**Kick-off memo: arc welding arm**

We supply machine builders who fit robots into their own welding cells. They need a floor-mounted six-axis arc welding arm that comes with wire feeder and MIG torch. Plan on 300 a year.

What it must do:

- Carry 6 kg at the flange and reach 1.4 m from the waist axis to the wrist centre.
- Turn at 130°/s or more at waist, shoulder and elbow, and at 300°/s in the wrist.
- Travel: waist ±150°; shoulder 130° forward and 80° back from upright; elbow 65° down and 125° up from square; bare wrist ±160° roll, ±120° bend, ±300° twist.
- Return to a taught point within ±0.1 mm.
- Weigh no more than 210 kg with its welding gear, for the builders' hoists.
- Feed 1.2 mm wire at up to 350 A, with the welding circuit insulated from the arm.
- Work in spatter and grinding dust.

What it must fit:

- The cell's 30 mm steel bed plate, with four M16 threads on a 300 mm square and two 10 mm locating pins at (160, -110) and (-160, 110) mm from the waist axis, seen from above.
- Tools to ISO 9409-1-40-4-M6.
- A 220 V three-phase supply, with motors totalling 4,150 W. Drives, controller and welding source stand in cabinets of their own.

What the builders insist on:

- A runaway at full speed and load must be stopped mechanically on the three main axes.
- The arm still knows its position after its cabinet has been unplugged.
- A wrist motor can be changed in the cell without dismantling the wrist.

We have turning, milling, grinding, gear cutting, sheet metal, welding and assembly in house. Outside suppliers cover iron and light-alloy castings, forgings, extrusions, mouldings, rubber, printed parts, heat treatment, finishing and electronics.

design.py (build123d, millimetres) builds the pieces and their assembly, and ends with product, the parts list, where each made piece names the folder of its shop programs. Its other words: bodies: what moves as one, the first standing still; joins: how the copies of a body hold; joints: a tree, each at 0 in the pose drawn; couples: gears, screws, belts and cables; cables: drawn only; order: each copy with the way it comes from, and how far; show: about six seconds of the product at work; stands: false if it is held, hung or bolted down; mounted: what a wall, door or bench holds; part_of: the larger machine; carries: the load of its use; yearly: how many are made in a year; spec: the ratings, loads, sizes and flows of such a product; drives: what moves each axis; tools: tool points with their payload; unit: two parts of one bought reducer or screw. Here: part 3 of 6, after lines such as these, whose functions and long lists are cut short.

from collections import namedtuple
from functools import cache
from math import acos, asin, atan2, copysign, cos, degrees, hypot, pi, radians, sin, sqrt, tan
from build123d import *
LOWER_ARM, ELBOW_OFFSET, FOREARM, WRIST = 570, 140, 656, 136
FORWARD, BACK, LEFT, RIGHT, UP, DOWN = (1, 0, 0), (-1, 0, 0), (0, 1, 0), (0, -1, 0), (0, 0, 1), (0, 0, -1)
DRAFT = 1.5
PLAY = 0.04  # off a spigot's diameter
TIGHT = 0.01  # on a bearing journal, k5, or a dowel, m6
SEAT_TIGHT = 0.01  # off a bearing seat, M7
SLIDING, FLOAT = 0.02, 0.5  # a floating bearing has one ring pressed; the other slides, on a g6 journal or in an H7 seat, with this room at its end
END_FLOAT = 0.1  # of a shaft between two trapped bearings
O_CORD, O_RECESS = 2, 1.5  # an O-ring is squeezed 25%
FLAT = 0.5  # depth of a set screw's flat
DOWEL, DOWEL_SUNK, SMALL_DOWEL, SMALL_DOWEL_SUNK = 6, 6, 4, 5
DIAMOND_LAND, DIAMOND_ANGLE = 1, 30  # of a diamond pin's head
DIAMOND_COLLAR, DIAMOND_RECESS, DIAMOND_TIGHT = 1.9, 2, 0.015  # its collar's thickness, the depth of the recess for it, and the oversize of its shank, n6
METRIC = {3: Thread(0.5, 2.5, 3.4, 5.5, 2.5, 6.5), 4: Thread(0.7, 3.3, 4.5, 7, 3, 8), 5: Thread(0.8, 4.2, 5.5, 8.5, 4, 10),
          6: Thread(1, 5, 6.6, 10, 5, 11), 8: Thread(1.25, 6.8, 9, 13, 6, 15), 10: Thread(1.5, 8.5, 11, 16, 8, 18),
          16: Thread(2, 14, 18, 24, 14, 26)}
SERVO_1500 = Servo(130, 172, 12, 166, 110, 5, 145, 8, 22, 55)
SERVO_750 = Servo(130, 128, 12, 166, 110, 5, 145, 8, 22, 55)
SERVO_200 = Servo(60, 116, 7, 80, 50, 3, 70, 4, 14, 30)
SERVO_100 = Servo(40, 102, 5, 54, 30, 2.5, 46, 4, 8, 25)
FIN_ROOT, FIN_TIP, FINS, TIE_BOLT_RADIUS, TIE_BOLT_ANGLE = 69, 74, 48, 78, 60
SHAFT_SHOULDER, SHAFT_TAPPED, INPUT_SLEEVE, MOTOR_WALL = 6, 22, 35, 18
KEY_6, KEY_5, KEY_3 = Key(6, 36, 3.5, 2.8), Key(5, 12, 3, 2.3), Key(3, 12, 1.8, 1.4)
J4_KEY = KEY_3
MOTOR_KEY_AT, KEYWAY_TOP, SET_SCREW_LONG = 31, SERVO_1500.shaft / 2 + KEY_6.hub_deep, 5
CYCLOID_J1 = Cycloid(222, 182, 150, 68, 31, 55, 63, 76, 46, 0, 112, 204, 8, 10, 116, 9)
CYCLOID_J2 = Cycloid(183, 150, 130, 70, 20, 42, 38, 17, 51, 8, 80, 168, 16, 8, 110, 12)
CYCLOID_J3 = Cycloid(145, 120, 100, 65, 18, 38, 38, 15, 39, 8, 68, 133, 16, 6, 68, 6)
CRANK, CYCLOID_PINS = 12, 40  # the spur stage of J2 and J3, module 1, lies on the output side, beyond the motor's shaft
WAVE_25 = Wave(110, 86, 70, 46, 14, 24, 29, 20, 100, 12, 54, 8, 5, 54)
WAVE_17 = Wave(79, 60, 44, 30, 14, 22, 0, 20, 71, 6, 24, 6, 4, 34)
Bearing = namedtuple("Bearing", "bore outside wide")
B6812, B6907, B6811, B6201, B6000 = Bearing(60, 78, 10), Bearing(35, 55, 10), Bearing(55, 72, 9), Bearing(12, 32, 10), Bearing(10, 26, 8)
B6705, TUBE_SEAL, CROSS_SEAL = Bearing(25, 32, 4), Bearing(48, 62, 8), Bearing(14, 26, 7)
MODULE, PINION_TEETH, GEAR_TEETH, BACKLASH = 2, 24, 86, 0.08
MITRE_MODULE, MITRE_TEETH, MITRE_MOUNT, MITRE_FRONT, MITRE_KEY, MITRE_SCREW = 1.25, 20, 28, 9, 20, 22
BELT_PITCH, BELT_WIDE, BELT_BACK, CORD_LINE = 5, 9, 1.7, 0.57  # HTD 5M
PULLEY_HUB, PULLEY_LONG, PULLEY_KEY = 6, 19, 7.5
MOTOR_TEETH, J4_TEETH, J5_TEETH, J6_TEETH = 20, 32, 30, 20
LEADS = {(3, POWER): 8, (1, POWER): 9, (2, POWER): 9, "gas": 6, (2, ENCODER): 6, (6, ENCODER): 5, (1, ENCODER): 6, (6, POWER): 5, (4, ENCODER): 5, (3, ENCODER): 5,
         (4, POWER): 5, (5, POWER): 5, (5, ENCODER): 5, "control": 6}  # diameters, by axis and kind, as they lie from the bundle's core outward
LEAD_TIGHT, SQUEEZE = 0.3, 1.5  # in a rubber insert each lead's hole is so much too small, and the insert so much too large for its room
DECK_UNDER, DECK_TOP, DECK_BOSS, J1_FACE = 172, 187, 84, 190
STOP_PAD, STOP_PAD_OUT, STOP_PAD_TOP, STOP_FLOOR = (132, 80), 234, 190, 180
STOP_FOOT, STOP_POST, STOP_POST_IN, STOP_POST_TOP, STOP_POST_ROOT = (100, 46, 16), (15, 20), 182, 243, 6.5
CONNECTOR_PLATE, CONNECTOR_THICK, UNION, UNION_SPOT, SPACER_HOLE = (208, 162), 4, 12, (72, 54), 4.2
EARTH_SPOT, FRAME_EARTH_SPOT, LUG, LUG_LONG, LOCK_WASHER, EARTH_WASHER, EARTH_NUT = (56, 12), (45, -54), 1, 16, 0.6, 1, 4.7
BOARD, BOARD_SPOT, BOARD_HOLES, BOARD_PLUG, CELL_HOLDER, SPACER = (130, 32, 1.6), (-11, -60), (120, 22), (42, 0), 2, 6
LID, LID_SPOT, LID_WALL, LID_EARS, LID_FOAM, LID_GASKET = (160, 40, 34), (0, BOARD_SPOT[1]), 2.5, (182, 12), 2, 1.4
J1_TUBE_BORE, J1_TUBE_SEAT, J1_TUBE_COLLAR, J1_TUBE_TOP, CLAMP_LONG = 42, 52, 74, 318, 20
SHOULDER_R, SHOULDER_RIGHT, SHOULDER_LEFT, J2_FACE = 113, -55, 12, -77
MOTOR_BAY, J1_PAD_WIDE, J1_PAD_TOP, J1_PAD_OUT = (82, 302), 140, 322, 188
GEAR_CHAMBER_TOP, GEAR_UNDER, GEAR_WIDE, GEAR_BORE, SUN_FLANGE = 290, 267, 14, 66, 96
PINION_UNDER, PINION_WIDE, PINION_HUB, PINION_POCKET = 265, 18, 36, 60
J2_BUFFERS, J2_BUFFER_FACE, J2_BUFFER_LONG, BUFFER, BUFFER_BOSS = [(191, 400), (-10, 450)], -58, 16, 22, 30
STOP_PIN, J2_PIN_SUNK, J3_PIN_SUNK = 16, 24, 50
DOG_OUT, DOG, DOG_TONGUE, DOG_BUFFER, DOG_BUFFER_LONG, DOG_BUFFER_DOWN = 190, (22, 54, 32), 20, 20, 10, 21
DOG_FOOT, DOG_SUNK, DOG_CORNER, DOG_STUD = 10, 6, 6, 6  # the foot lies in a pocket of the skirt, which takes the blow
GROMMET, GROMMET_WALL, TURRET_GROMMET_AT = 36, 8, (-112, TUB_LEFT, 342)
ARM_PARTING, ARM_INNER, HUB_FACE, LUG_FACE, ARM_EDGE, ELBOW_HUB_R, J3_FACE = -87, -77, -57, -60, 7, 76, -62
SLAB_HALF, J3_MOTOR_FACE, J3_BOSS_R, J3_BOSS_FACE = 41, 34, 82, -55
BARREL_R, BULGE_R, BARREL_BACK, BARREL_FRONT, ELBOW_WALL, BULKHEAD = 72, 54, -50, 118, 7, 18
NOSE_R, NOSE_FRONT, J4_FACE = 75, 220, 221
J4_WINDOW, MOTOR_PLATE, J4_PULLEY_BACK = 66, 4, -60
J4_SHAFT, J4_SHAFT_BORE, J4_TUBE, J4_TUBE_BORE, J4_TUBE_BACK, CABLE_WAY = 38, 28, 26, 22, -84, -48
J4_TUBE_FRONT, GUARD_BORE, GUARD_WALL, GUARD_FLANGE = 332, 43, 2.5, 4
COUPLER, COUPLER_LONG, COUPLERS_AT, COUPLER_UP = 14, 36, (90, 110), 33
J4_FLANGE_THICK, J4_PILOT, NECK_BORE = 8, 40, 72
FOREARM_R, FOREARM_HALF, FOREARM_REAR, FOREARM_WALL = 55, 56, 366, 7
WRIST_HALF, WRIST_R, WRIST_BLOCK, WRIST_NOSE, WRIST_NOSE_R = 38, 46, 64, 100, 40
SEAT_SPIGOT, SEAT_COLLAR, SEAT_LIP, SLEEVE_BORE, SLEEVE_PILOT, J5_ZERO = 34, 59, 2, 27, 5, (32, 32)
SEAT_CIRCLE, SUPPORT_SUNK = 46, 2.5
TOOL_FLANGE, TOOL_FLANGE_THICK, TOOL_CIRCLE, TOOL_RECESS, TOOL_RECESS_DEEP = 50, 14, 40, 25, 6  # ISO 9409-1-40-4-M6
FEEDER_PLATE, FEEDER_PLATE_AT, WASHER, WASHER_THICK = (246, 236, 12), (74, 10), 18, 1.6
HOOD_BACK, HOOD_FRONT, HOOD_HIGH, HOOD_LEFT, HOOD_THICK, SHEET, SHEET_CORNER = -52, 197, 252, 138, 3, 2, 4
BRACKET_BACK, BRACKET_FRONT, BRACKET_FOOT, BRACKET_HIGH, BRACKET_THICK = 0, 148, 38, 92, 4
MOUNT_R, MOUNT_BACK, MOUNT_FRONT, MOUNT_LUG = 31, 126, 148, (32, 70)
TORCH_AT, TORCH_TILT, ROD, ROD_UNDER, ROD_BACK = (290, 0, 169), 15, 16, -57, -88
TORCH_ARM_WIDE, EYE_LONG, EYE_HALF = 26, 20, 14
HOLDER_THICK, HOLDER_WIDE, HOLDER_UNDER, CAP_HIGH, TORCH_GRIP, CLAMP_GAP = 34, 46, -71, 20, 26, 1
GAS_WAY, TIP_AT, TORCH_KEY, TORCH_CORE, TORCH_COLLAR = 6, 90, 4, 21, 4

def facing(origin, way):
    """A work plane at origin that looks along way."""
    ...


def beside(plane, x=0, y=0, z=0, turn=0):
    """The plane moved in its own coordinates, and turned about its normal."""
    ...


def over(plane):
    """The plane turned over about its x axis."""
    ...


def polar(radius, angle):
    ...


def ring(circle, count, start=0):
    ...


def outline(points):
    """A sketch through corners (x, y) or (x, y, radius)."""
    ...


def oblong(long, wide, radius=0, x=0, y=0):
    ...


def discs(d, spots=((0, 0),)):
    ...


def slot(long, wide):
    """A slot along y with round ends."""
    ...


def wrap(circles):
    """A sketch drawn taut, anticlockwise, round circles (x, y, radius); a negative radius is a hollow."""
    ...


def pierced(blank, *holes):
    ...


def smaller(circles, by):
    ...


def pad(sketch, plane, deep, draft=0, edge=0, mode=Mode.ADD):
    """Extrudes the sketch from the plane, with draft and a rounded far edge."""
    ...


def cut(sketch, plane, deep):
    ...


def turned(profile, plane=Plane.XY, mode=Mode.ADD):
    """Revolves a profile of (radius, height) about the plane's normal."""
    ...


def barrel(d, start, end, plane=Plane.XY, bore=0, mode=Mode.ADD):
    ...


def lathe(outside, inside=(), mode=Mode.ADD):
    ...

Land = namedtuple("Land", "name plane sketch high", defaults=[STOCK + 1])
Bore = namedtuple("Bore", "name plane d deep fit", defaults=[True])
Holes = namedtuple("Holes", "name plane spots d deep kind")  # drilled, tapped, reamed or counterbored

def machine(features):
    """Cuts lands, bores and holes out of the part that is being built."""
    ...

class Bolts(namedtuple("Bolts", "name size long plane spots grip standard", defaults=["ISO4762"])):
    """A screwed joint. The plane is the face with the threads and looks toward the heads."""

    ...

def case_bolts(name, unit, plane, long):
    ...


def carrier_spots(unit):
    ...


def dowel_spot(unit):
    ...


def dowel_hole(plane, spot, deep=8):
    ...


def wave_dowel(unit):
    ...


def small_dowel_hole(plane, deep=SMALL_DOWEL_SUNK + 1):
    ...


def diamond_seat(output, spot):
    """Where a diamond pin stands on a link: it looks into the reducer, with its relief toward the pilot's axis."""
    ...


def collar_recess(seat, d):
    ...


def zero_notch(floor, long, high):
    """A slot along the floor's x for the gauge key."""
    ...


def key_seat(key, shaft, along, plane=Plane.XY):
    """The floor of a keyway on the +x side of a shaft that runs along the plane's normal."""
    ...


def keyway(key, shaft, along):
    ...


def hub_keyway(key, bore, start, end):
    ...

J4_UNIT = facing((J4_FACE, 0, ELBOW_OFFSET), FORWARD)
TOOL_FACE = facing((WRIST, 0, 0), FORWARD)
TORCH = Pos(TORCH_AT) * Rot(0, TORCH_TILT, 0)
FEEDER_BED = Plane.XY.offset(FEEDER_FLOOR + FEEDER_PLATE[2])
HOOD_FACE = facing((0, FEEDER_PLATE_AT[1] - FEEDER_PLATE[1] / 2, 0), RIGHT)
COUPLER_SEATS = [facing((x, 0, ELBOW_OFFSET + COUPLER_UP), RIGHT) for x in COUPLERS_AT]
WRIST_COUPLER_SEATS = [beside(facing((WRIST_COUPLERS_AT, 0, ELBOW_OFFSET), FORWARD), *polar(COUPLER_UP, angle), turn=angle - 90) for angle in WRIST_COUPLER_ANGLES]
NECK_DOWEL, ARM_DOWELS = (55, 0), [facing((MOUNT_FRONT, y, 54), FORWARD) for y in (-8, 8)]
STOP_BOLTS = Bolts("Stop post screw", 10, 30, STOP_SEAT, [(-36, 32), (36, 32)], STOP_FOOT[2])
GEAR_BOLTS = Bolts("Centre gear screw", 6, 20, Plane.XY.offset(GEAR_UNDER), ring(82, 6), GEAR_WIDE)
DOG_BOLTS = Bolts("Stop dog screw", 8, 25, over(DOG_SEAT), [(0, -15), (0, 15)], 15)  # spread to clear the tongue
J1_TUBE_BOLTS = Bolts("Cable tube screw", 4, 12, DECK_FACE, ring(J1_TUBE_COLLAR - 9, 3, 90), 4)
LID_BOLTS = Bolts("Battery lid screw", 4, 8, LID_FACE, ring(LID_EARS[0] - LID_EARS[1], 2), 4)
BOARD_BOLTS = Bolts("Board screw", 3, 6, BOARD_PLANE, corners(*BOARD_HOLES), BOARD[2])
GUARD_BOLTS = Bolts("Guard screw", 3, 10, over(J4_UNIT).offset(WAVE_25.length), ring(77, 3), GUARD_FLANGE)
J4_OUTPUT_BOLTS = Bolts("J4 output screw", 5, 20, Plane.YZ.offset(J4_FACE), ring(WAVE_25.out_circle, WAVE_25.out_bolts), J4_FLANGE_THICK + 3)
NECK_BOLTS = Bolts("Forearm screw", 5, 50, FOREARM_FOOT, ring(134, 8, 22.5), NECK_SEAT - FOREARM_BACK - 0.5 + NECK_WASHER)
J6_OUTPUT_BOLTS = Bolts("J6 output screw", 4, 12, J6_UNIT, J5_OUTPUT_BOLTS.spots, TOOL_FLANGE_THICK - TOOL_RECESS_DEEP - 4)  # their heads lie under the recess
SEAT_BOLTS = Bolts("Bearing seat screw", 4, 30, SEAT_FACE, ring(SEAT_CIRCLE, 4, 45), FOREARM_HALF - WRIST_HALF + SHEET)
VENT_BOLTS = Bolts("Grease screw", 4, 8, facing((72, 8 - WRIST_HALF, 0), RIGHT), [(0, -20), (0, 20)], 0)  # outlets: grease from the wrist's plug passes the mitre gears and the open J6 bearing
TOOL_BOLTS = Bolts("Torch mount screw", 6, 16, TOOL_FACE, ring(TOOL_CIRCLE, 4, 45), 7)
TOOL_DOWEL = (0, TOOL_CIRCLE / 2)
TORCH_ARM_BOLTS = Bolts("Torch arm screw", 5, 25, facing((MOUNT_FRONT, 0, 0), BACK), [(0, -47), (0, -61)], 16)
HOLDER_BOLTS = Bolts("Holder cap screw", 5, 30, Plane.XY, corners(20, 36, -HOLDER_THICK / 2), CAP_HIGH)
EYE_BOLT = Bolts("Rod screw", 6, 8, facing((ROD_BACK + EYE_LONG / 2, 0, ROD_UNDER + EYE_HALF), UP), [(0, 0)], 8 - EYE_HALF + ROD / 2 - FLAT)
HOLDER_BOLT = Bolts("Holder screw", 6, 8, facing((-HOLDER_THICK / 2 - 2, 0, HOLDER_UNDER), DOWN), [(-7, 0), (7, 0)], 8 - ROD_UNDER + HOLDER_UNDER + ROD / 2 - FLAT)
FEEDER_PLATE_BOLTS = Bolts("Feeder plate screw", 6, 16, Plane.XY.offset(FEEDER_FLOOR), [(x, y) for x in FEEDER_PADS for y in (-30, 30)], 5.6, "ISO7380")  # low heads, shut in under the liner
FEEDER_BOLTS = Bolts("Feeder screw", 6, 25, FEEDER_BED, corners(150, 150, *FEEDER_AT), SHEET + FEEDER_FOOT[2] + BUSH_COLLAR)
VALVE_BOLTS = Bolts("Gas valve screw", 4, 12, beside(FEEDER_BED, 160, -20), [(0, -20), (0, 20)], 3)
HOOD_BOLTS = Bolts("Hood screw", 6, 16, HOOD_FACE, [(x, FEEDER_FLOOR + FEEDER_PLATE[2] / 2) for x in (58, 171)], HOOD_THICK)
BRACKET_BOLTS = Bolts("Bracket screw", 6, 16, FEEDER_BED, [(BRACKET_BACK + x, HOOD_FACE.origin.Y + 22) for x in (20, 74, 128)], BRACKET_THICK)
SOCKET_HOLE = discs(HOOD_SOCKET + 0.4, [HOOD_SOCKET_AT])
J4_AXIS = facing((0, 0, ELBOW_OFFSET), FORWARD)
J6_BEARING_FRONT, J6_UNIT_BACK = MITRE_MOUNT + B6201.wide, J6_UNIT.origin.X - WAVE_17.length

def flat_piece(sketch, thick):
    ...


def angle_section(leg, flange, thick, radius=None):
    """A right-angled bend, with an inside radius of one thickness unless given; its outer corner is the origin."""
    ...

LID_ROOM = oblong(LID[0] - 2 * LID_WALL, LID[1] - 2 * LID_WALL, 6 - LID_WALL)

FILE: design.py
def make_socket_bracket():
    """Carries the welding socket, whose nut clamps the hood to it."""
    with BuildPart() as bracket:
        corner = facing((BRACKET_BACK, HOOD_FACE.origin.Y, FEEDER_BED.origin.Z), FORWARD)
        pad(angle_section(BRACKET_FOOT, BRACKET_HIGH, BRACKET_THICK), corner, BRACKET_FRONT - BRACKET_BACK)
        cut(SOCKET_HOLE, HOOD_FACE.offset(-BRACKET_THICK), BRACKET_THICK)
        cut(BRACKET_BOLTS.clearance(), FEEDER_BED, BRACKET_THICK)
    return bracket.part


# ================================================================ Gears
def involute_wheel(teeth):
    """Outline of a 20 degree spur gear with a tooth on +x."""
    pitch = MODULE * teeth / 2
    base, tip, root = pitch * cos(radians(20)), pitch + MODULE, pitch - 1.25 * MODULE

    def half_tooth(r):
        pressure = acos(min(base / r, 1))
        return degrees((pi * MODULE / 2 - BACKLASH) / (2 * pitch) + tan(radians(20)) - radians(20) - tan(pressure) + pressure)

    radii = [root + (tip - root) * k / 5 for k in range(6)]
    with BuildSketch() as wheel:
        with BuildLine():
            for k in range(teeth):
                middle, step = 360 * k / teeth, 360 / teeth
                for way in (-1, 1):
                    Spline([polar(r, middle + way * half_tooth(r)) for r in radii])
                ThreePointArc([polar(tip, middle + way * half_tooth(tip)) for way in (-1, 0, 1)])
                ThreePointArc(polar(root, middle + half_tooth(root)), polar(root, middle + step / 2), polar(root, middle + step - half_tooth(root)))
        make_face()
    return wheel.sketch


PINION_LONG = J1_PAD_TOP - SHAFT_SHOULDER - PINION_UNDER
PINION_STEPS = [(MODULE * (PINION_TEETH + 2), 0, PINION_WIDE), (PINION_HUB, PINION_WIDE, PINION_LONG)], [(SERVO_1500.shaft, 0, PINION_LONG)]
CENTRE_GEAR_STEPS = [(MODULE * (GEAR_TEETH + 2), 0, GEAR_WIDE)], [(GEAR_BORE, 0, GEAR_WIDE)]
CENTRE_GEAR_CUTS = [GEAR_BOLTS.on(Plane.XY).drilled()]

def make_j1_pinion():
    with BuildPart() as pinion:
        extrude(involute_wheel(PINION_TEETH), PINION_LONG, dir=UP)
        lathe(*PINION_STEPS, mode=Mode.INTERSECT)
        hub_keyway(KEY_6, SERVO_1500.shaft, 0, PINION_LONG)
    return pinion.part


def make_centre_gear():
    with BuildPart() as gear:
        extrude(involute_wheel(GEAR_TEETH), GEAR_WIDE, dir=UP)
        lathe(*CENTRE_GEAR_STEPS, mode=Mode.INTERSECT)
        machine(CENTRE_GEAR_CUTS)
    return gear.part


# ================================================================ Turned pieces: outside steps, inside steps
def turned_piece(steps, cuts=()):
    with BuildPart() as piece:
        lathe(*steps)
        machine(cuts)
    return piece.part


def screw_flat(d, at, way=FORWARD, long=6):
    """A flat across a shaft on z, for the tip of a screw."""
    return Land("flat", facing(Vector(way) * (d / 2 - FLAT) + Vector(0, 0, at), way), oblong(d + long, long), FLAT + 0.1)


J1_TUBE_LONG = J1_TUBE_TOP - DECK_UNDER
J1_TUBE_STEPS = [(J1_TUBE_COLLAR, -4, 0), (J1_TUBE_SEAT - PLAY, 0, J1_FACE - DECK_UNDER), (TUBE_SEAL.bore, J1_FACE - DECK_UNDER, J1_TUBE_LONG)], [(J1_TUBE_BORE, -4, J1_TUBE_LONG)]
J1_TUBE_CUTS = [J1_TUBE_BOLTS.on(over(Plane.XY)).drilled()]

J4_SHAFT_BACK, J4_SHAFT_FRONT = J4_PULLEY_BACK - PULLEY_LONG, J4_FACE - WAVE_25.length
J4_JOURNAL_END, J4_HUB_END, TUBE_JOURNAL_END = BARREL_BACK + B6907.wide, J4_SHAFT_FRONT - WAVE_25.input_long, J4_SHAFT_BACK + B6705.wide
J4_SHAFT_STEPS = ([(B6907.bore - PLAY, J4_SHAFT_BACK, BARREL_BACK - 2), (B6907.bore + TIGHT, BARREL_BACK - 2, J4_JOURNAL_END), (J4_SHAFT, J4_JOURNAL_END, J4_HUB_END),
                   (B6907.bore - PLAY, J4_HUB_END, J4_SHAFT_FRONT - 1)],
                  [(B6705.outside - SEAT_TIGHT, J4_SHAFT_BACK, TUBE_JOURNAL_END), (J4_SHAFT_BORE, TUBE_JOURNAL_END, J4_SHAFT_FRONT - 1)])
J4_SHAFT_CUTS = [keyway(J4_KEY, B6907.bore, J4_PULLEY_BACK - PULLEY_KEY), keyway(J4_KEY, B6907.bore, J4_HUB_END + WAVE_25.input_long / 2)]

J4_TUBE_STEPS = ([(B6705.bore - SLIDING, J4_TUBE_BACK, TUBE_JOURNAL_END + FLOAT), (J4_TUBE, TUBE_JOURNAL_END + FLOAT, J4_FACE - 4), (B6705.bore, J4_FACE - 4, J4_TUBE_FRONT)],
                 [(J4_TUBE_BORE, J4_TUBE_BACK, J4_TUBE_FRONT)])

J4_FLANGE_STEPS = ([(J4_PILOT - PLAY, -4, 0), (2 * NOSE_R - 1, 0, J4_FLANGE_THICK), (NECK_BORE - PLAY, J4_FLANGE_THICK, J4_OUTPUT_BOLTS.grip)], [(B6705.bore + 0.1, -4, J4_OUTPUT_BOLTS.grip)])
J4_FLANGE_CUTS = [J4_OUTPUT_BOLTS.on(Plane.XY).drilled(), NECK_BOLTS.on(Plane.XY.offset(J4_FLANGE_THICK)).tapped()._replace(deep=J4_FLANGE_THICK + 2),
                  *[small_dowel_hole(beside(Plane.XY, *spot, thick), thick + 1) for spot, thick in ((wave_dowel(WAVE_25), J4_OUTPUT_BOLTS.grip), (NECK_DOWEL, J4_FLANGE_THICK))],
                  collar_recess(diamond_seat(Plane.XY, wave_dowel(WAVE_25)), SMALL_DOWEL)]

SEAT_INNER, SEAT_OUTER = MITRE_MOUNT - WRIST_HALF, FOREARM_HALF - WRIST_HALF
SEAT_JOURNAL = SEAT_OUTER - SUPPORT_SUNK + FLOAT  # it slides in the support bearing, so that the reducer alone locates the wrist
BEARING_SEAT_STEPS = ([(SEAT_SPIGOT - PLAY, SEAT_INNER, 0), (B6811.bore - SLIDING, 0, SEAT_JOURNAL), (SEAT_COLLAR, SEAT_JOURNAL, SEAT_OUTER)],
                      [(22, SEAT_INNER, SEAT_INNER + SEAT_LIP), (B6000.outside, SEAT_INNER + SEAT_LIP, SEAT_OUTER)])  # H7: the outer rings of the 6000 bearings slide between lip and retainer
BEARING_SEAT_CUTS = [SEAT_BOLTS.on(Plane.XY).drilled(SHEET), Holes("jacking thread", Plane.XY.offset(SEAT_OUTER), ring(SEAT_CIRCLE, 2), 5, SEAT_OUTER + 2, "tapped")]

CROSS_JOURNALS = MITRE_MOUNT + SEAT_LIP, FOREARM_HALF - B6000.wide - END_FLOAT
PULLEY_SEAT = FOREARM_HALF + MOTOR_PLATE
CROSS_SHAFT_STEPS = ([(8 - PLAY / 2, MITRE_FRONT, MITRE_MOUNT), (B6000.bore + TIGHT, MITRE_MOUNT, CROSS_JOURNALS[0] + B6000.wide), (CROSS_SEAL.bore, CROSS_JOURNALS[0] + B6000.wide, CROSS_JOURNALS[1]),
                      (B6000.bore + TIGHT, CROSS_JOURNALS[1], PULLEY_SEAT), (8 - PLAY / 2, PULLEY_SEAT, PULLEY_SEAT + PULLEY_LONG)],)
CROSS_SHAFT_CUTS = [keyway(KEY_3, 8, MITRE_KEY), keyway(KEY_3, 8, PULLEY_SEAT + PULLEY_KEY)]

J6_SOCKET = J6_UNIT_BACK - WAVE_17.input_long
J6_SHAFT_END = J6_SOCKET + WAVE_17.input_long - 2
SOCKET_RING = Bearing(12, 15, 16)
SOCKET_RING_AT = J6_SHAFT_END - SOCKET_RING.wide
J6_SHAFT_STEPS = ([(8 - PLAY / 2, MITRE_FRONT, MITRE_MOUNT), (B6201.bore + TIGHT, MITRE_MOUNT, J6_BEARING_FRONT), (18, J6_BEARING_FRONT, SOCKET_RING_AT),
                   (SOCKET_RING.bore + TIGHT, SOCKET_RING_AT, J6_SHAFT_END)],)
J6_SHAFT_SOCKET = Holes("socket", Plane.XY.offset(J6_SHAFT_END), [(0, 0)], 8, WAVE_17.input_long, "reamed")
# The reducer's key slides in a slot through the socket's wall, so that no thrust reaches the wave generator. A ring closes the slot and keeps the key in.
J6_SHAFT_CUTS = [keyway(KEY_3, 8, MITRE_KEY), Land("key slot", key_seat(KEY_3, 8, J6_SOCKET + 11), slot(22, KEY_3.wide), 7)]

J6_SLEEVE_FRONT = J6_UNIT_BACK - END_FLOAT
J6_SLEEVE_STEPS = [(B6201.outside - 0.2, J6_BEARING_FRONT, J6_SLEEVE_FRONT)], [(SLEEVE_BORE, J6_BEARING_FRONT, J6_SLEEVE_FRONT)]
J6_SLEEVE_CUTS = [Holes("grease way", facing((B6201.outside / 2, 0, VENT_BOLTS.plane.origin.X), FORWARD), [(0, 0)], 6, B6201.outside + 1, "drilled")]

ROD_FRONT = -4
TORCH_ROD_STEPS = ([(ROD - PLAY, ROD_BACK, ROD_FRONT)],)
TORCH_ROD_CUTS = [screw_flat(ROD, EYE_BOLT.plane.origin.X, FORWARD, 8), screw_flat(ROD, HOLDER_BOLT.plane.origin.X, BACK, 22)]


def make_j1_cable_tube():
    return turned_piece(J1_TUBE_STEPS, J1_TUBE_CUTS)


def make_j4_shaft():
    return turned_piece(J4_SHAFT_STEPS, J4_SHAFT_CUTS)


def make_j4_cable_tube():
    """Turns with the forearm and keeps the leads off the fast shaft."""
    return turned_piece(J4_TUBE_STEPS)


def make_j4_flange():
    return turned_piece(J4_FLANGE_STEPS, J4_FLANGE_CUTS)


def make_bearing_seat():
    """The wrist's left trunnion, which carries the cross shaft."""
    return turned_piece(BEARING_SEAT_STEPS, BEARING_SEAT_CUTS)


def make_cross_shaft():
    return turned_piece(CROSS_SHAFT_STEPS, CROSS_SHAFT_CUTS)


def make_j6_shaft():
    return turned_piece(J6_SHAFT_STEPS, [J6_SHAFT_SOCKET, *J6_SHAFT_CUTS])


def make_j6_sleeve():
    """Leads the mitre gears' thrust from the J6 bearing's outer ring to the reducer's case."""
    return turned_piece(J6_SLEEVE_STEPS, J6_SLEEVE_CUTS)


RECESS_FLOOR = TOOL_FLANGE_THICK - TOOL_RECESS_DEEP
TOOL_FLANGE_STEPS = [(TOOL_FLANGE - PLAY, -2, TOOL_FLANGE_THICK)], [(WAVE_17.output, -2, 0), (10, 0, RECESS_FLOOR), (TOOL_RECESS, RECESS_FLOOR, TOOL_FLANGE_THICK)]
TOOL_FLANGE_CUTS = [J6_OUTPUT_BOLTS.on(Plane.XY).counterbored(TOOL_FLANGE_THICK - J6_OUTPUT_BOLTS.grip), J6_OUTPUT_BOLTS.on(Plane.XY).drilled(),
                    TOOL_BOLTS.on(Plane.XY.offset(TOOL_FLANGE_THICK)).tapped()._replace(deep=TOOL_FLANGE_THICK + 4), dowel_hole(Plane.XY.offset(TOOL_FLANGE_THICK), TOOL_DOWEL, 6),
                    small_dowel_hole(beside(Plane.XY, *wave_dowel(WAVE_17), TOOL_FLANGE_THICK), TOOL_FLANGE_THICK + 1),
                    zero_notch(Plane((TOOL_FLANGE / 2 - 1.5, 0, 0), UP, FORWARD), 4, 2)]


def make_tool_flange():
    return turned_piece(TOOL_FLANGE_STEPS, TOOL_FLANGE_CUTS)


def make_torch_rod():
    return turned_piece(TORCH_ROD_STEPS, TORCH_ROD_CUTS)


# ================================================================ Milled pieces: outline, its plane, thickness
def milled_piece(blank, cuts):
    with BuildPart() as piece:
        pad(*blank)
        machine(cuts)
    return piece.part


DOG_FLANKS = [facing((0, 0, DOG_BUFFER_DOWN), way).offset(DOG_TONGUE / 2) for way in (LEFT, RIGHT)]
STOP_DOG_BLANK = oblong(*DOG[:2], DOG_CORNER), Plane.XY, DOG[2]
STOP_DOG_CUTS = [*[Land("tongue", Plane.XY.offset(DOG_FOOT), oblong(50, 34, 9, 0, side * (DOG_TONGUE / 2 + 17)), DOG[2] - DOG_FOOT + 1) for side in (-1, 1)],
                 DOG_BOLTS.on(over(Plane.XY)).tapped(), Holes("buffer", DOG_FLANKS[0], [(0, 0)], DOG_STUD, DOG_TONGUE + 2, "tapped")]

POST_HIGH, POST_FRONT = STOP_POST_TOP - STOP_FLOOR, Plane((0, 0, 0), BACK, LEFT)
STOP_POST_BLANK = oblong(STOP_FOOT[0], POST_HIGH, 1, 0, POST_HIGH / 2), POST_FRONT, STOP_FOOT[1]


def over_stop_foot(wide, radius, x=0):
    return oblong(wide, POST_HIGH, radius, x, STOP_FOOT[2] + POST_HIGH / 2)


STOP_POST_CUTS = [Land("back of the post", POST_FRONT.offset(STOP_POST[1]), over_stop_foot(STOP_FOOT[0] + 26, 10.5), STOP_FOOT[1] - STOP_POST[1] + 1),
                  *[Land("flank of the post", POST_FRONT.offset(-0.5), over_stop_foot(52, STOP_POST_ROOT, side * (STOP_POST[0] / 2 + 26)), STOP_POST[1] + 1) for side in (-1, 1)],
                  STOP_BOLTS.on(Plane.XY).drilled()]

FEEDER_PLATE_BLANK = oblong(*FEEDER_PLATE[:2], 3, *FEEDER_PLATE_AT), FEEDER_PLATE_BOLTS.plane, FEEDER_PLATE[2]
FEEDER_PLATE_CUTS = [FEEDER_PLATE_BOLTS.counterbored(FEEDER_PLATE[2] - FEEDER_PLATE_BOLTS.grip, WASHER + 2, WASHER_THICK), FEEDER_PLATE_BOLTS.drilled(),
                     *[bolts.tapped()._replace(deep=FEEDER_PLATE[2] + 2) for bolts in (FEEDER_BOLTS, VALVE_BOLTS, BRACKET_BOLTS)], HOOD_BOLTS.tapped()]


def mount_outline():
    wide, high = MOUNT_LUG
    with BuildSketch() as sketch:
        Circle(MOUNT_R)
        add(oblong(wide, high, 3, 0, high / 2))
        fillet(sketch.vertices().filter_by(lambda v: abs(hypot(v.X, v.Y) - MOUNT_R) < 0.01 and v.Y > 1), 7)
    return sketch.sketch


MOUNT_REAR = facing((MOUNT_BACK, 0, 0), BACK)
TORCH_MOUNT_BLANK = mount_outline(), over(MOUNT_REAR), MOUNT_FRONT - MOUNT_BACK
TORCH_MOUNT_CUTS = [TOOL_BOLTS.counterbored(MOUNT_FRONT - WRIST - TOOL_BOLTS.grip), TOOL_BOLTS.drilled(), Bore("flange pilot", MOUNT_REAR, TOOL_FLANGE, WRIST - MOUNT_BACK),
                    dowel_hole(over(beside(TOOL_FACE, *TOOL_DOWEL)), (0, 0), 7), TORCH_ARM_BOLTS.counterbored(MOUNT_FRONT - MOUNT_BACK - TORCH_ARM_BOLTS.grip), TORCH_ARM_BOLTS.drilled(),
                    small_dowel_hole(ARM_DOWELS[0]), small_dowel_hole(ARM_DOWELS[1], DIAMOND_RECESS + SMALL_DOWEL_SUNK + 1), collar_recess(ARM_DOWELS[1], SMALL_DOWEL)]


def on_torch(x, z):
    """A point of the torch's frame in the wrist's side view."""
    point = (TORCH * Pos(x, 0, z)).position
    return point.X, point.Z


EYE_FRONT = ROD_BACK + EYE_LONG
TORCH_ARM_SIDE = [(MOUNT_FRONT, 36), (MOUNT_FRONT + 22, 36, 4), (*on_torch(EYE_FRONT, ROD_UNDER - EYE_HALF - 4), 8), (*on_torch(EYE_FRONT, ROD_UNDER + EYE_HALF), 3),
                  (*on_torch(ROD_BACK, ROD_UNDER + EYE_HALF), 3), (*on_torch(ROD_BACK, ROD_UNDER - EYE_HALF), 12), (MOUNT_FRONT + 14, MOUNT_LUG[1] + 6, 10), (MOUNT_FRONT, MOUNT_LUG[1])]
TORCH_ARM_BLANK = outline(TORCH_ARM_SIDE), Plane.XZ.offset(-TORCH_ARM_WIDE / 2), TORCH_ARM_WIDE
TORCH_ARM_CUTS = [TORCH_ARM_BOLTS.tapped(), Holes("rod eye", Plane(TORCH * facing((EYE_FRONT, 0, ROD_UNDER), FORWARD).location), [(0, 0)], ROD, EYE_LONG + 1, "reamed"),
                  Holes("rod screw", Plane(TORCH * EYE_BOLT.plane.location), [(0, 0)], EYE_BOLT.size, EYE_HALF - 4, "tapped"), *[small_dowel_hole(over(seat)) for seat in ARM_DOWELS]]

HOLDER_FACE, TORCH_SADDLE = facing((0, 0, 0), FORWARD), facing((-HOLDER_THICK / 2, 0, -TORCH_GRIP / 2), UP)


def jaw_outline(bottom, top):
    return pierced(oblong(HOLDER_WIDE, top - bottom, 2, 0, (top + bottom) / 2), discs(TORCH_GRIP))


TORCH_HOLDER_BLANK = jaw_outline(HOLDER_UNDER, 0), HOLDER_FACE.offset(-HOLDER_THICK), HOLDER_THICK
TORCH_HOLDER_CUTS = [Bore("rod socket", facing((-HOLDER_THICK, 0, ROD_UNDER), BACK), ROD, HOLDER_THICK + 0.5), HOLDER_BOLTS.tapped(),
                     Holes("torch key", TORCH_SADDLE.offset(1), [(0, 0)], TORCH_KEY + 0.1, 5, "drilled"),
                     Holes("holder screw", HOLDER_BOLT.plane, HOLDER_BOLT.spots, HOLDER_BOLT.size, ROD_UNDER - HOLDER_UNDER - 4, "tapped")]
HOLDER_CAP_BLANK = jaw_outline(CLAMP_GAP, CAP_HIGH), HOLDER_FACE.offset(-HOLDER_THICK), HOLDER_THICK
HOLDER_CAP_CUTS = [HOLDER_BOLTS.drilled()]


def make_stop_dog():
    return milled_piece(STOP_DOG_BLANK, STOP_DOG_CUTS)


def make_stop_post():
    """J1's fixed stop, and the weakest link of it. A runaway at full speed, reach and load brings 275 J, the rotor's included.
    The post takes them by bending 32 degrees at 400 to 570 N m, still in the dog's way, and is then renewed.
    It passes on 24 kN at most, which the dog's tongue bears with 315 MPa."""
    return milled_piece(STOP_POST_BLANK, STOP_POST_CUTS)


def make_feeder_plate():
    return milled_piece(FEEDER_PLATE_BLANK, FEEDER_PLATE_CUTS)


def make_torch_mount():
    return milled_piece(TORCH_MOUNT_BLANK, TORCH_MOUNT_CUTS)


def make_torch_arm():
    return milled_piece(TORCH_ARM_BLANK, TORCH_ARM_CUTS)


def make_torch_holder():
    return milled_piece(TORCH_HOLDER_BLANK, TORCH_HOLDER_CUTS)


def make_holder_cap():
    return milled_piece(HOLDER_CAP_BLANK, HOLDER_CAP_CUTS)


def make_j4_guard():
    """Keeps the elbow's leads off the fast J4 shaft; its eyes hold the couplers of the J4, J5 and J6 leads behind the side cover."""
    tail, bell = J4_JOURNAL_END + 2, J4_HUB_END - 5
    room = wave_hub(WAVE_25) + 6
    with BuildPart() as guard:
        barrel(B6907.outside - 0.6, tail, BARREL_BACK + BULKHEAD, J4_AXIS)
        chamfer(guard.edges().filter_by(GeomType.CIRCLE).sort_by(Axis.X)[0], 1)
        barrel(GUARD_BORE + 2 * GUARD_WALL, tail, bell, J4_AXIS)
        barrel(room + 2 * GUARD_WALL, bell - GUARD_WALL, J4_SHAFT_FRONT, J4_AXIS)
        barrel(WAVE_25.spigot - 1, J4_SHAFT_FRONT - GUARD_FLANGE, J4_SHAFT_FRONT, J4_AXIS)
        for seat in COUPLER_SEATS + WRIST_COUPLER_SEATS:
            pad(pierced(wrap([(0, 0, COUPLER / 2 + 2), (0, -8, COUPLER / 2 + 2)]), discs(COUPLER + 0.2)), seat.offset(-5), 10)
        barrel(GUARD_BORE, tail, bell, J4_AXIS, mode=Mode.SUBTRACT)
        barrel(room, bell, J4_SHAFT_FRONT, J4_AXIS, mode=Mode.SUBTRACT)
        cut(GUARD_BOLTS.clearance(), GUARD_BOLTS.plane, GUARD_FLANGE)
        cut(discs(8), Plane(J4_UNIT.location * J4_HUB_TAP.plane.location), 8)  # the way to the hub's set screw
    return guard.part


def make_battery_lid():
    """Covers the battery board outside the connector plate: the cell is changed with the 220 V room shut."""
    with BuildPart() as lid:
        pad(oblong(*LID[:2], 6), Plane.XY, LID[2], DRAFT, 4)
        pad(slot(*LID_EARS), beside(Plane.XY, turn=90), LID_BOLTS.grip - LID_GASKET, DRAFT)
        pad(LID_ROOM, Plane.XY, LID[2] - LID_WALL, DRAFT, 4 - LID_WALL, Mode.SUBTRACT)
        cut(LID_BOLTS.clearance(), Plane.XY, LID_BOLTS.grip)
    return lid.part


def make_battery_board():
    """Keeps the encoders' turn counts."""
    return flat_piece(pierced(oblong(*BOARD[:2]), discs(3.2, BOARD_BOLTS.spots), discs(2.6, [(CELL_HOLDER - 2.75, -6), (CELL_HOLDER - 49.25, 6)])), BOARD[2])


# ================================================================ Bought: servo motors; the flange face is z = 0
ServoRooms = namedtuple("ServoRooms", "journal bearing bore winding wall brake encoder")


def servo_rooms(servo):
    """Diameters of journal, bearing and stator, and the spans along z of what lies inside."""
    spans = [tuple(-round(servo.length * f) for f in span) for span in ((0.54, 0.14), (0.64, 0.56), (0.8, 0.64), (0.96, 0.82))]
    return ServoRooms(servo.shaft + 3, round(servo.frame * 0.22) + servo.shaft, round(servo.frame * 0.8), *spans)


def socket_places(servo):
    """The mouths of the power and the encoder plug; the J4 motor has flying leads, which leave its back."""
    if servo == SERVO_200:
        return [facing((0, side * servo.frame / 6, -servo.length - 4), DOWN) for side in (-1, 1)]
    out = FIN_TIP + 20 if servo.frame > 100 else servo.frame / 2
    return [facing((-out, side * servo.frame / 6, servo.frame / 6 - servo.length), BACK) for side in (-1, 1)]


def servo_housing(servo):
    rooms, back = servo_rooms(servo), Plane.XY.offset(-servo.length)
    body_long, screws = servo.length - servo.flange, ring(servo.circle, 4, 45)
    with BuildPart() as housing:
        if servo.frame > 100:
            with BuildSketch(back) as finned:
                Circle(FIN_ROOT)
                with PolarLocations(FIN_ROOT, FINS):
                    Rectangle(2 * (FIN_TIP - FIN_ROOT) - 1, 4)
            extrude(amount=body_long)
            pad(discs(2 * FIN_TIP), over(back.offset(14)), 14, edge=4)
            pad(discs(12, ring(2 * TIE_BOLT_RADIUS - 4, 4, TIE_BOLT_ANGLE)), back.offset(2), body_long - 2)
            pad(discs(17, ring(2 * TIE_BOLT_RADIUS, 4, TIE_BOLT_ANGLE)), back.offset(1), 14)
            pad(oblong(servo.frame, servo.frame, 20), Plane.XY.offset(-servo.flange), servo.flange)
        else:
            cap = servo.length + rooms.brake[0]
            pad(oblong(servo.frame, servo.frame, servo.frame / 10), back.offset(cap), servo.length - cap)
            pad(discs(servo.frame - 4), back, cap)
        cut(discs(METRIC[servo.bolt].counterbore + 2, screws), back, body_long)
        cut(discs(METRIC[servo.bolt].clearance, screws), back, servo.length)
        barrel(servo.pilot - PLAY, 0, servo.pilot_high)
        for mouth in socket_places(servo):
            pad(discs(servo.frame / 5), mouth.offset(-servo.frame / 3), servo.frame / 3, edge=1)
        barrel(rooms.journal + 1, rooms.wall[0], servo.pilot_high, mode=Mode.SUBTRACT)
        barrel(rooms.bore, rooms.wall[1], rooms.winding[1], mode=Mode.SUBTRACT)
        barrel(rooms.bore, rooms.encoder[0], rooms.wall[0], mode=Mode.SUBTRACT)
        for start in servo_bearing_starts(servo):
            barrel(rooms.bearing, start, start + rooms.wall[1] - rooms.wall[0], mode=Mode.SUBTRACT)
    return housing.part


def servo_bearing_starts(servo):
    rooms = servo_rooms(servo)
    return rooms.wall[0], rooms.winding[1]


def plain_ring(d, bore, start, end):
    with BuildPart() as part:
        barrel(d, start, end, bore=bore)
    return part.part


def servo_stator(servo):
    rooms = servo_rooms(servo)
    with BuildPart() as stator:
        with BuildSketch(Plane.XY.offset(rooms.winding[0])):
            Circle(rooms.bore / 2)
            Circle(servo.frame / 4, mode=Mode.SUBTRACT)
            with PolarLocations(servo.frame / 4, 12):
                Rectangle(servo.frame / 5, servo.frame / 40, mode=Mode.SUBTRACT)
        extrude(amount=rooms.winding[1] - rooms.winding[0])
    return stator.part


def servo_brake(servo):
    rooms = servo_rooms(servo)
    return plain_ring(rooms.bore, rooms.journal + 1, *rooms.brake)


def servo_encoder(servo):
    rooms = servo_rooms(servo)
    return plain_ring(rooms.bearing + 6, rooms.journal + 1, *rooms.encoder)


def servo_bearing(servo):
    rooms = servo_rooms(servo)
    return plain_ring(rooms.bearing, rooms.journal + PLAY, 0, rooms.wall[1] - rooms.wall[0])


SHAFT_TAP = Holes("shaft screw", Plane.XY.offset(SERVO_1500.shaft_long), [(0, 0)], 6, SHAFT_TAPPED, "tapped")
MOTOR_KEYS = {SERVO_1500: (KEY_6, MOTOR_KEY_AT), SERVO_750: (KEY_6, MOTOR_KEY_AT), SERVO_200: (KEY_5, BARREL_BACK - J4_PULLEY_BACK + PULLEY_KEY), SERVO_100: (KEY_3, MOTOR_PLATE + PULLEY_KEY)}


def servo_rotor(servo):
    rooms, (key, along) = servo_rooms(servo), MOTOR_KEYS[servo]
    large = servo.frame > 100
    with BuildPart() as rotor:
        barrel(rooms.journal, rooms.encoder[0] + 2, SHAFT_SHOULDER if large else servo.pilot_high)
        barrel(servo.frame / 2 - 1, rooms.winding[0] + 1, rooms.winding[1] - 0.1)
        lathe([(servo.shaft - PLAY / 2, 0, servo.shaft_long)])
        machine([keyway(key, servo.shaft, along), *([SHAFT_TAP] if large else [])])
    return rotor.part


def parallel_key(key):
    return flat_piece(slot(key.long, key.wide), key.wide)


# ================================================================ Bought: cycloidal reducers; the output face is z = 0
def cycloid_levels(unit):
    """Along z: back of the front flange, front of the rear flange, back of the rear flange."""
    return -24, 22 - unit.length - unit.gear_room, 10 - unit.length - unit.gear_room


def disc_pitch(unit):
    front, rear, _ = cycloid_levels(unit)
    return (front - unit.gear_room - rear) / 2


def cycloid_race(unit):
    """Diameter of the carrier under the main bearings."""
    return unit.output - 8


def cycloid_case(unit):
    front, rear, back = cycloid_levels(unit)
    with BuildPart() as case:
        lathe([(unit.spigot - PLAY, 2 - unit.length, -unit.flange_back), (unit.outside, -unit.flange_back, -unit.flange_front), (unit.spigot - PLAY, -unit.flange_front, -7)],
              [(unit.spigot - 10, 2 - unit.length, rear), (unit.output - 2, rear, front), (unit.spigot - 10, front, -7)])
        barrel(unit.spigot, -unit.flange_back - 6, -unit.flange_back - 3, bore=unit.spigot - 3.2, mode=Mode.SUBTRACT)
        machine([case_bolts("case", unit, Plane.XY, 0).drilled()])
    return case.part


def carrier_bolts(unit):
    return Bolts("carrier", 10, 17, Plane.XY, carrier_spots(unit), 0)


def post_spots(unit):
    return ring(unit.post_circle, 3, 60)


def crank_spots(unit):
    return ring(unit.sun + unit.planet, 3)


def cycloid_carrier(unit):
    front, rear, back = cycloid_levels(unit)
    with BuildPart() as carrier:
        lathe([(cycloid_race(unit), front, -14), (unit.output - PLAY, -14, 0)], [(unit.hollow, front, 0)])
        barrel(cycloid_race(unit), back + 2, rear, bore=unit.hollow)
        barrel(unit.output - 2, back, back + 2, bore=unit.hollow)
        pad(discs(16, post_spots(unit)), Plane.XY.offset(rear), front - rear)
        cut(discs(CRANK, crank_spots(unit)), Plane.XY.offset(back), front - back)
        if unit is CYCLOID_J1:
            barrel(B6812.outside, back, back + B6812.wide, mode=Mode.SUBTRACT)
            barrel(B6812.outside - 6, back, back + B6812.wide + 1, mode=Mode.SUBTRACT)
        tapped = carrier_bolts(unit).tapped()
        cut(discs(tapped.d, tapped.spots), Plane.XY.offset(-tapped.deep), tapped.deep)
        machine([dowel_hole(Plane.XY, dowel_spot(unit))])
    return carrier.part


def cycloid_bearing(unit):
    return plain_ring(unit.spigot - 10, cycloid_race(unit) + PLAY, 0, 10 - PLAY)


def cycloid_disc(unit):
    """Lobes and pins are left out."""
    return flat_piece(pierced(discs(unit.output - 3), discs(unit.hollow), discs(20, post_spots(unit)), discs(CRANK, crank_spots(unit))), disc_pitch(unit) - 0.5)


def cycloid_crank(unit):
    """A crankshaft with its planet wheel."""
    front = cycloid_levels(unit)[0]
    wheel = front - unit.gear_room + 0.5 if unit.gear_room else 2 - unit.length
    with BuildPart() as crank:
        barrel(CRANK, 2 - unit.length, front)
        barrel(unit.planet - 0.6, wheel, wheel + 7)
    return crank.part


def cycloid_seal(unit):
    return lip_seal(Bearing(unit.output - PLAY, unit.spigot - 10, 6))


def cycloid_o_ring(unit):
    with BuildPart() as o_ring:
        Torus(unit.spigot / 2 - 0.6, 1)
    return o_ring.part


# From each motor's flange to the end of its pinion
J2_PINION_END = SHOULDER_LEFT - J2_FACE + cycloid_levels(CYCLOID_J2)[0]
J3_PINION_END = J3_MOTOR_FACE - J3_FACE + cycloid_levels(CYCLOID_J3)[0]


def input_gear(unit, end):
    """A sleeve on the motor's shaft, with the pinion beyond the shaft's end; its teeth are left out."""
    start, seat, neck = SHAFT_SHOULDER + 1, SERVO_1500.shaft_long, end - unit.gear_room
    with BuildPart() as gear:
        lathe([(INPUT_SLEEVE, start, neck), (unit.sun, neck, end)], [(SERVO_1500.shaft, start, seat), (METRIC[SHAFT_TAP.d].clearance, seat, end)])
        hub_keyway(KEY_6, SERVO_1500.shaft, start, seat - 3)
    return gear.part


SUN_TAPS = GEAR_BOLTS.tapped()._replace(deep=8)


def make_j1_sun_shaft():
    """It stands with a shoulder on the bearing in the carrier, and the upper bearing floats. The sun's teeth are left out."""
    foot = J1_FACE - cycloid_levels(CYCLOID_J1)[2]
    with BuildPart() as sun:
        lathe([(B6812.bore, foot - B6812.wide - 2, foot), (B6812.bore + 4, foot, foot + 1), (CYCLOID_J1.sun, foot + 1, GEAR_UNDER - 8),
               (SUN_FLANGE, GEAR_UNDER - 8, GEAR_UNDER), (GEAR_BORE - PLAY, GEAR_UNDER, GEAR_CHAMBER_TOP - 2),
               (B6812.bore + 4, GEAR_CHAMBER_TOP - 2, GEAR_CHAMBER_TOP), (B6812.bore + TIGHT, GEAR_CHAMBER_TOP, GEAR_CHAMBER_TOP + B6812.wide)], [(51, foot - B6812.wide - 2, GEAR_CHAMBER_TOP + B6812.wide)])
        machine([SUN_TAPS])
    return sun.part


# ================================================================ Bought: strain wave units; the output face is z = 0
GUARD_TAPS = GUARD_BOLTS.on(over(Plane.XY).offset(WAVE_25.length)).tapped()

def wave_case(unit):
    with BuildPart() as case:
        lathe([(unit.spigot - PLAY, -unit.length, -unit.flange_back), (unit.outside, -unit.flange_back, -unit.flange_front), (unit.spigot - PLAY, -unit.flange_front, -4)],
              [(wave_hub(unit) + PLAY, -unit.length, 4 - unit.length), (unit.output, 4 - unit.length, -12), (unit.spigot - 5, -12, -4)])
        cut(discs(METRIC[4].clearance, ring(unit.case_circle, unit.case_bolts, 30)), Plane.XY.offset(-unit.length), unit.length)
        if unit.hollow:
            machine([GUARD_TAPS])
    return case.part


def wave_hub(unit):
    return 46 if unit.hollow else 12


def wave_bearing(unit):
    """The crossed roller bearing."""
    return plain_ring(unit.spigot - 5, unit.output, -12, -4)


def wave_taps(unit):
    return Holes("output", Plane.XY, ring(unit.out_circle, unit.out_bolts), unit.out_size, 2 * unit.out_size + 1, "tapped")


def wave_flexspline(unit):
    """The thin cup with the output flange; teeth are left out."""
    taps = wave_taps(unit)
    with BuildPart() as cup:
        lathe([(unit.output - PLAY, 5 - unit.length, 0)])
        barrel(unit.output - 3, -unit.length, -13, mode=Mode.SUBTRACT)
        cut(discs(taps.d, taps.spots), Plane.XY.offset(-taps.deep), taps.deep)
        machine([small_dowel_hole(beside(Plane.XY, *wave_dowel(unit)))])
        if unit.hollow:
            barrel(unit.hollow, -unit.length, 0, mode=Mode.SUBTRACT)
            machine([Bore("pilot", Plane.XY, J4_PILOT, 5)])
    return cup.part


J4_HUB_TAP = Holes("set screw", facing((wave_hub(WAVE_25) / 2, 0, -WAVE_25.length - WAVE_25.input_long / 2), FORWARD), [(0, 0)], 3, 7, "tapped")


def wave_generator(unit):
    end = -unit.length - unit.input_long
    with BuildPart() as generator:
        barrel(unit.output - 3.2, 4.1 - unit.length, 13 - unit.length)
        barrel(wave_hub(unit), end if unit.hollow else -unit.length - 1, 5 - unit.length)
        barrel(wave_hub(unit) + 3, -unit.length - 1, -unit.length - 0.1)  # the circlip that keeps the input in the unit's own bearing
        if unit.hollow:
            barrel(unit.hollow, end, 0, mode=Mode.SUBTRACT)
            machine([Bore("shaft socket", facing((0, 0, end), DOWN), B6907.bore, unit.input_long), J4_HUB_TAP])
            hub_keyway(J4_KEY, B6907.bore, end, -unit.length)
        else:
            lathe([(8 - PLAY / 2, end, -unit.length)])
            machine([keyway(KEY_3, 8, end + PULLEY_KEY)])
    return generator.part


# ================================================================ Bought: transmission parts
def bearing_split(size):
    return size.bore + 0.32 * (size.outside - size.bore)


def inner_ring(size):
    return plain_ring(bearing_split(size), size.bore, 0, size.wide)


def outer_ring(size):
    return plain_ring(size.outside, bearing_split(size) + 0.1, 0, size.wide)


def ball_row(size, play=0, mode=Mode.ADD):
    with Locations((0, 0, size.wide / 2)):
        Torus((size.outside + size.bore) / 4, (size.outside - size.bore) / 7 + play, mode=mode)


def ring_with_balls(size):
    """The balls keep a floating bearing's loose ring in its place. Their row is drawn as one ring."""
    with BuildPart() as race:
        add(inner_ring(size))
        ball_row(size)
    return race.part


def grooved_ring(size):
    with BuildPart() as race:
        add(outer_ring(size))
        ball_row(size, 0.05, Mode.SUBTRACT)
    return race.part


def o_ring(bore):
    with BuildPart() as cord:
        Torus((bore + O_CORD) / 2, O_CORD / 2)
    return cord.part


def lip_seal(size, tight=0):
    inner, outer = size.bore / 2, (size.outside + tight) / 2
    with BuildPart() as seal:
        turned([(inner + 1, 0), (outer, 0), (outer, size.wide), (outer - 1.5, size.wide), (outer - 1.5, 2), (inner + 2.2, 2), (inner + 1.5, size.wide - 1), (inner - 0.2, size.wide - 2)])
    return seal.part


def pulley_radius(teeth):
    return teeth * BELT_PITCH / (2 * pi) - CORD_LINE


def hub_tap(bore, at):
    return Holes("set screw", facing((bore / 2 + 6, 0, at), FORWARD), [(0, 0)], 3, 7, "tapped")


def pulley(teeth, bore, flange_at, key=KEY_3):
    """It has one flange. Those of a pair stand on opposite sides, so that the belt slides on with the motor."""
    radius = pulley_radius(teeth)
    with BuildPart() as wheel:
        with BuildSketch(Plane.XY.offset(PULLEY_HUB)):
            Circle(radius)
            with PolarLocations(radius - 0.6, teeth):
                Circle(1.5, mode=Mode.SUBTRACT)
        extrude(amount=PULLEY_LONG - PULLEY_HUB)
        barrel(2 * radius + 5, flange_at, flange_at + 1)
        barrel(bore + 12, 0, PULLEY_HUB)
        barrel(bore, 0, PULLEY_LONG, mode=Mode.SUBTRACT)
        hub_keyway(key, bore, 0, PULLEY_LONG)
        machine([hub_tap(bore, PULLEY_HUB / 2)])
    return wheel.part


def belt(teeth, centres):
    """Round the motor's pulley at the origin and the driven one on +x; teeth are left out."""
    wheels = [(0, 0, pulley_radius(MOTOR_TEETH)), (centres, 0, pulley_radius(teeth))]
    return flat_piece(pierced(wrap(smaller(wheels, -BELT_BACK)), wrap(wheels)), BELT_WIDE)


def make_mitre_gear():
    """The cones' apex is the origin."""
    pitch, m = MITRE_MODULE * MITRE_TEETH / 2, MITRE_MODULE
    flank = [(-1.4 * m, 0.8 * m), (-0.5 * m, 0.8 * m), (0, 0.72 * m), (0.5 * m, 0.54 * m), (m, 0.28 * m)]
    root_r, root_z, toe = pitch - 1.25 * m / sqrt(2), pitch + 1.25 * m / sqrt(2), 0.7
    heel = [Vector(pitch + up / sqrt(2), side * half, pitch - up / sqrt(2)) for side in (1, -1) for up, half in flank[::side]]
    with BuildPart() as tooth:
        loft([Face(Wire.make_polygon([p * size for p in heel])) for size in (toe, 1)])
    with BuildPart() as gear:
        turned([(4, MITRE_FRONT), (root_r * MITRE_FRONT / root_z, MITRE_FRONT), (root_r, root_z), (root_r, root_z + 1), (10, root_z + 3), (10, MITRE_MOUNT - 1), (8, MITRE_MOUNT), (4, MITRE_MOUNT)])
        with PolarLocations(0, MITRE_TEETH):
            add(tooth.part)
        hub_keyway(KEY_3, 8, MITRE_FRONT, MITRE_MOUNT)
        machine([hub_tap(8, MITRE_SCREW)])
    return gear.part


# ================================================================ Bought: fasteners and fittings
def hexagon(across):
    with BuildSketch() as sketch:
        RegularPolygon(across / 2, 6, major_radius=False)
    return sketch.sketch


@cache
def cap_screw(size, long):
    thread = METRIC[size]
    with BuildPart() as screw:
        turned([(0, -long), (size / 2 - 0.4, -long), (size / 2, 0.4 - long), (size / 2, 0), (thread.head / 2, 0), (thread.head / 2, 0.9 * size), (0.45 * thread.head, size), (0, size)])
        cut(hexagon(thread.key), Plane.XY.offset(0.45 * size), size)
    return screw.part


def button_screw(size, long):
    with BuildPart() as screw:
        rim, high = 0.875 * size, 0.55 * size
        turned([(0, -long), (size / 2 - 0.4, -long), (size / 2, 0.4 - long), (size / 2, 0), (rim, 0), (rim, 0.5), (0.8 * rim, 0.7 * high, size / 2), (0.4 * rim, high), (0, high)])
        cut(hexagon(METRIC[size].key - 1), Plane.XY.offset(0.2 * size), size)
    return screw.part


def make_set_screw():
    with BuildPart() as screw:
        turned([(0, -SET_SCREW_LONG), (1.15, -SET_SCREW_LONG), (1.5, 0.35 - SET_SCREW_LONG), (1.5, 0), (0, 0)])
        cut(hexagon(1.5), Plane.XY.offset(-2.3), 3)
    return screw.part


def dowel(d, long):
    return turned_piece(([(d + TIGHT, 0, long)],))


def diamond_pin(d, sunk):
    """Its round shank is pressed in as far as the collar, which the mate then shuts in its recess.
    Its head slides into the mate and bears on two lands, so that it clocks the joint and leaves the
    distance along x to the pilot or dowel free, by 0.06 each way at size 6 and 0.04 at size 4. The screws' grip carries the torque."""
    side = [(DIAMOND_LAND / 2, -d / 2), (DIAMOND_LAND / 2 + d / 2 * tan(radians(DIAMOND_ANGLE)), 0), (DIAMOND_LAND / 2, d / 2)]
    with BuildPart() as pin:
        lathe([(d + DIAMOND_TIGHT, -DIAMOND_RECESS - sunk, -DIAMOND_RECESS), (d - SLIDING, -DIAMOND_RECESS, sunk)])
        barrel(d + 2, -DIAMOND_RECESS, DIAMOND_COLLAR - DIAMOND_RECESS)
        cut(pierced(discs(2 * d), outline(side + [(-x, -y) for x, y in side])), Plane.XY.offset(DIAMOND_COLLAR - DIAMOND_RECESS), sunk + 1)
    return pin.part


def pulling_thread(long):
    return Holes("puller", Plane.XY.offset(long), [(0, 0)], 8, 16, "tapped")


def stop_pin(long):
    """Unhardened, so that in a crash it bends, at about 320 N m, before a casting gives; it is drawn by its thread and renewed with its sleeve."""
    return turned_piece(([(STOP_PIN + TIGHT, 0, long)],), [pulling_thread(long)])


def make_lock_washer():
    with BuildPart() as washer:
        with BuildSketch():
            Circle(5)
            Circle(2.65, mode=Mode.SUBTRACT)
            with PolarLocations(5, 11):
                Rectangle(2.4, 0.4, mode=Mode.SUBTRACT)
        extrude(amount=LOCK_WASHER)
    return washer.part


LUG_BARREL = facing((0, -LUG_LONG, 2.8), RIGHT)


def make_earth_lug():
    with BuildPart() as lug:
        extrude(pierced(wrap([(0, 0, 5), (0, 5 - LUG_LONG, 2)]), discs(5.3)), LUG, dir=UP)
        barrel(5.4, -8, 0, LUG_BARREL, 3.4)
    return lug.part


def make_grease_plug():
    with BuildPart() as plug:
        lathe([(10, -8, 0), (14, 0, 3)])
        cut(hexagon(5), Plane.XY.offset(-2), 5)
    return plug.part


def buffer(long):
    return turned_piece(([(BUFFER, 0, long)], [(STOP_PIN - 0.5, 0, long)]))


def make_dog_buffer():
    with BuildPart() as bumper:
        pad(discs(DOG_BUFFER), Plane.XY, DOG_BUFFER_LONG, edge=3)
        barrel(DOG_STUD, -7, 0)
    return bumper.part


def make_spacer():
    return plain_ring(SPACER_HOLE, BOARD_BOLTS.size, 0, SPACER + CONNECTOR_THICK)


def lead_holes(places):
    """A tight hole for each lead. The rubber is slit to each, so that leads with plugs go in."""
    return [discs(LEADS[lead] - LEAD_TIGHT, [spot]) for lead, spot in places.items()]


def grommet(leads, hole=GROMMET, wall=GROMMET_WALL):
    """It is slit to each hole, so that leads with plugs go in."""
    with BuildPart() as rubber:
        lathe([(hole + 4, -wall - 2, -wall), (hole + 0.4, -wall, 0), (hole + 8, 0, 3)])
        for x, z, d in leads:
            cut(discs(d - LEAD_TIGHT, [(x, -z)]), Plane.XY.offset(-wall - 2), wall + 5)
    return rubber.part
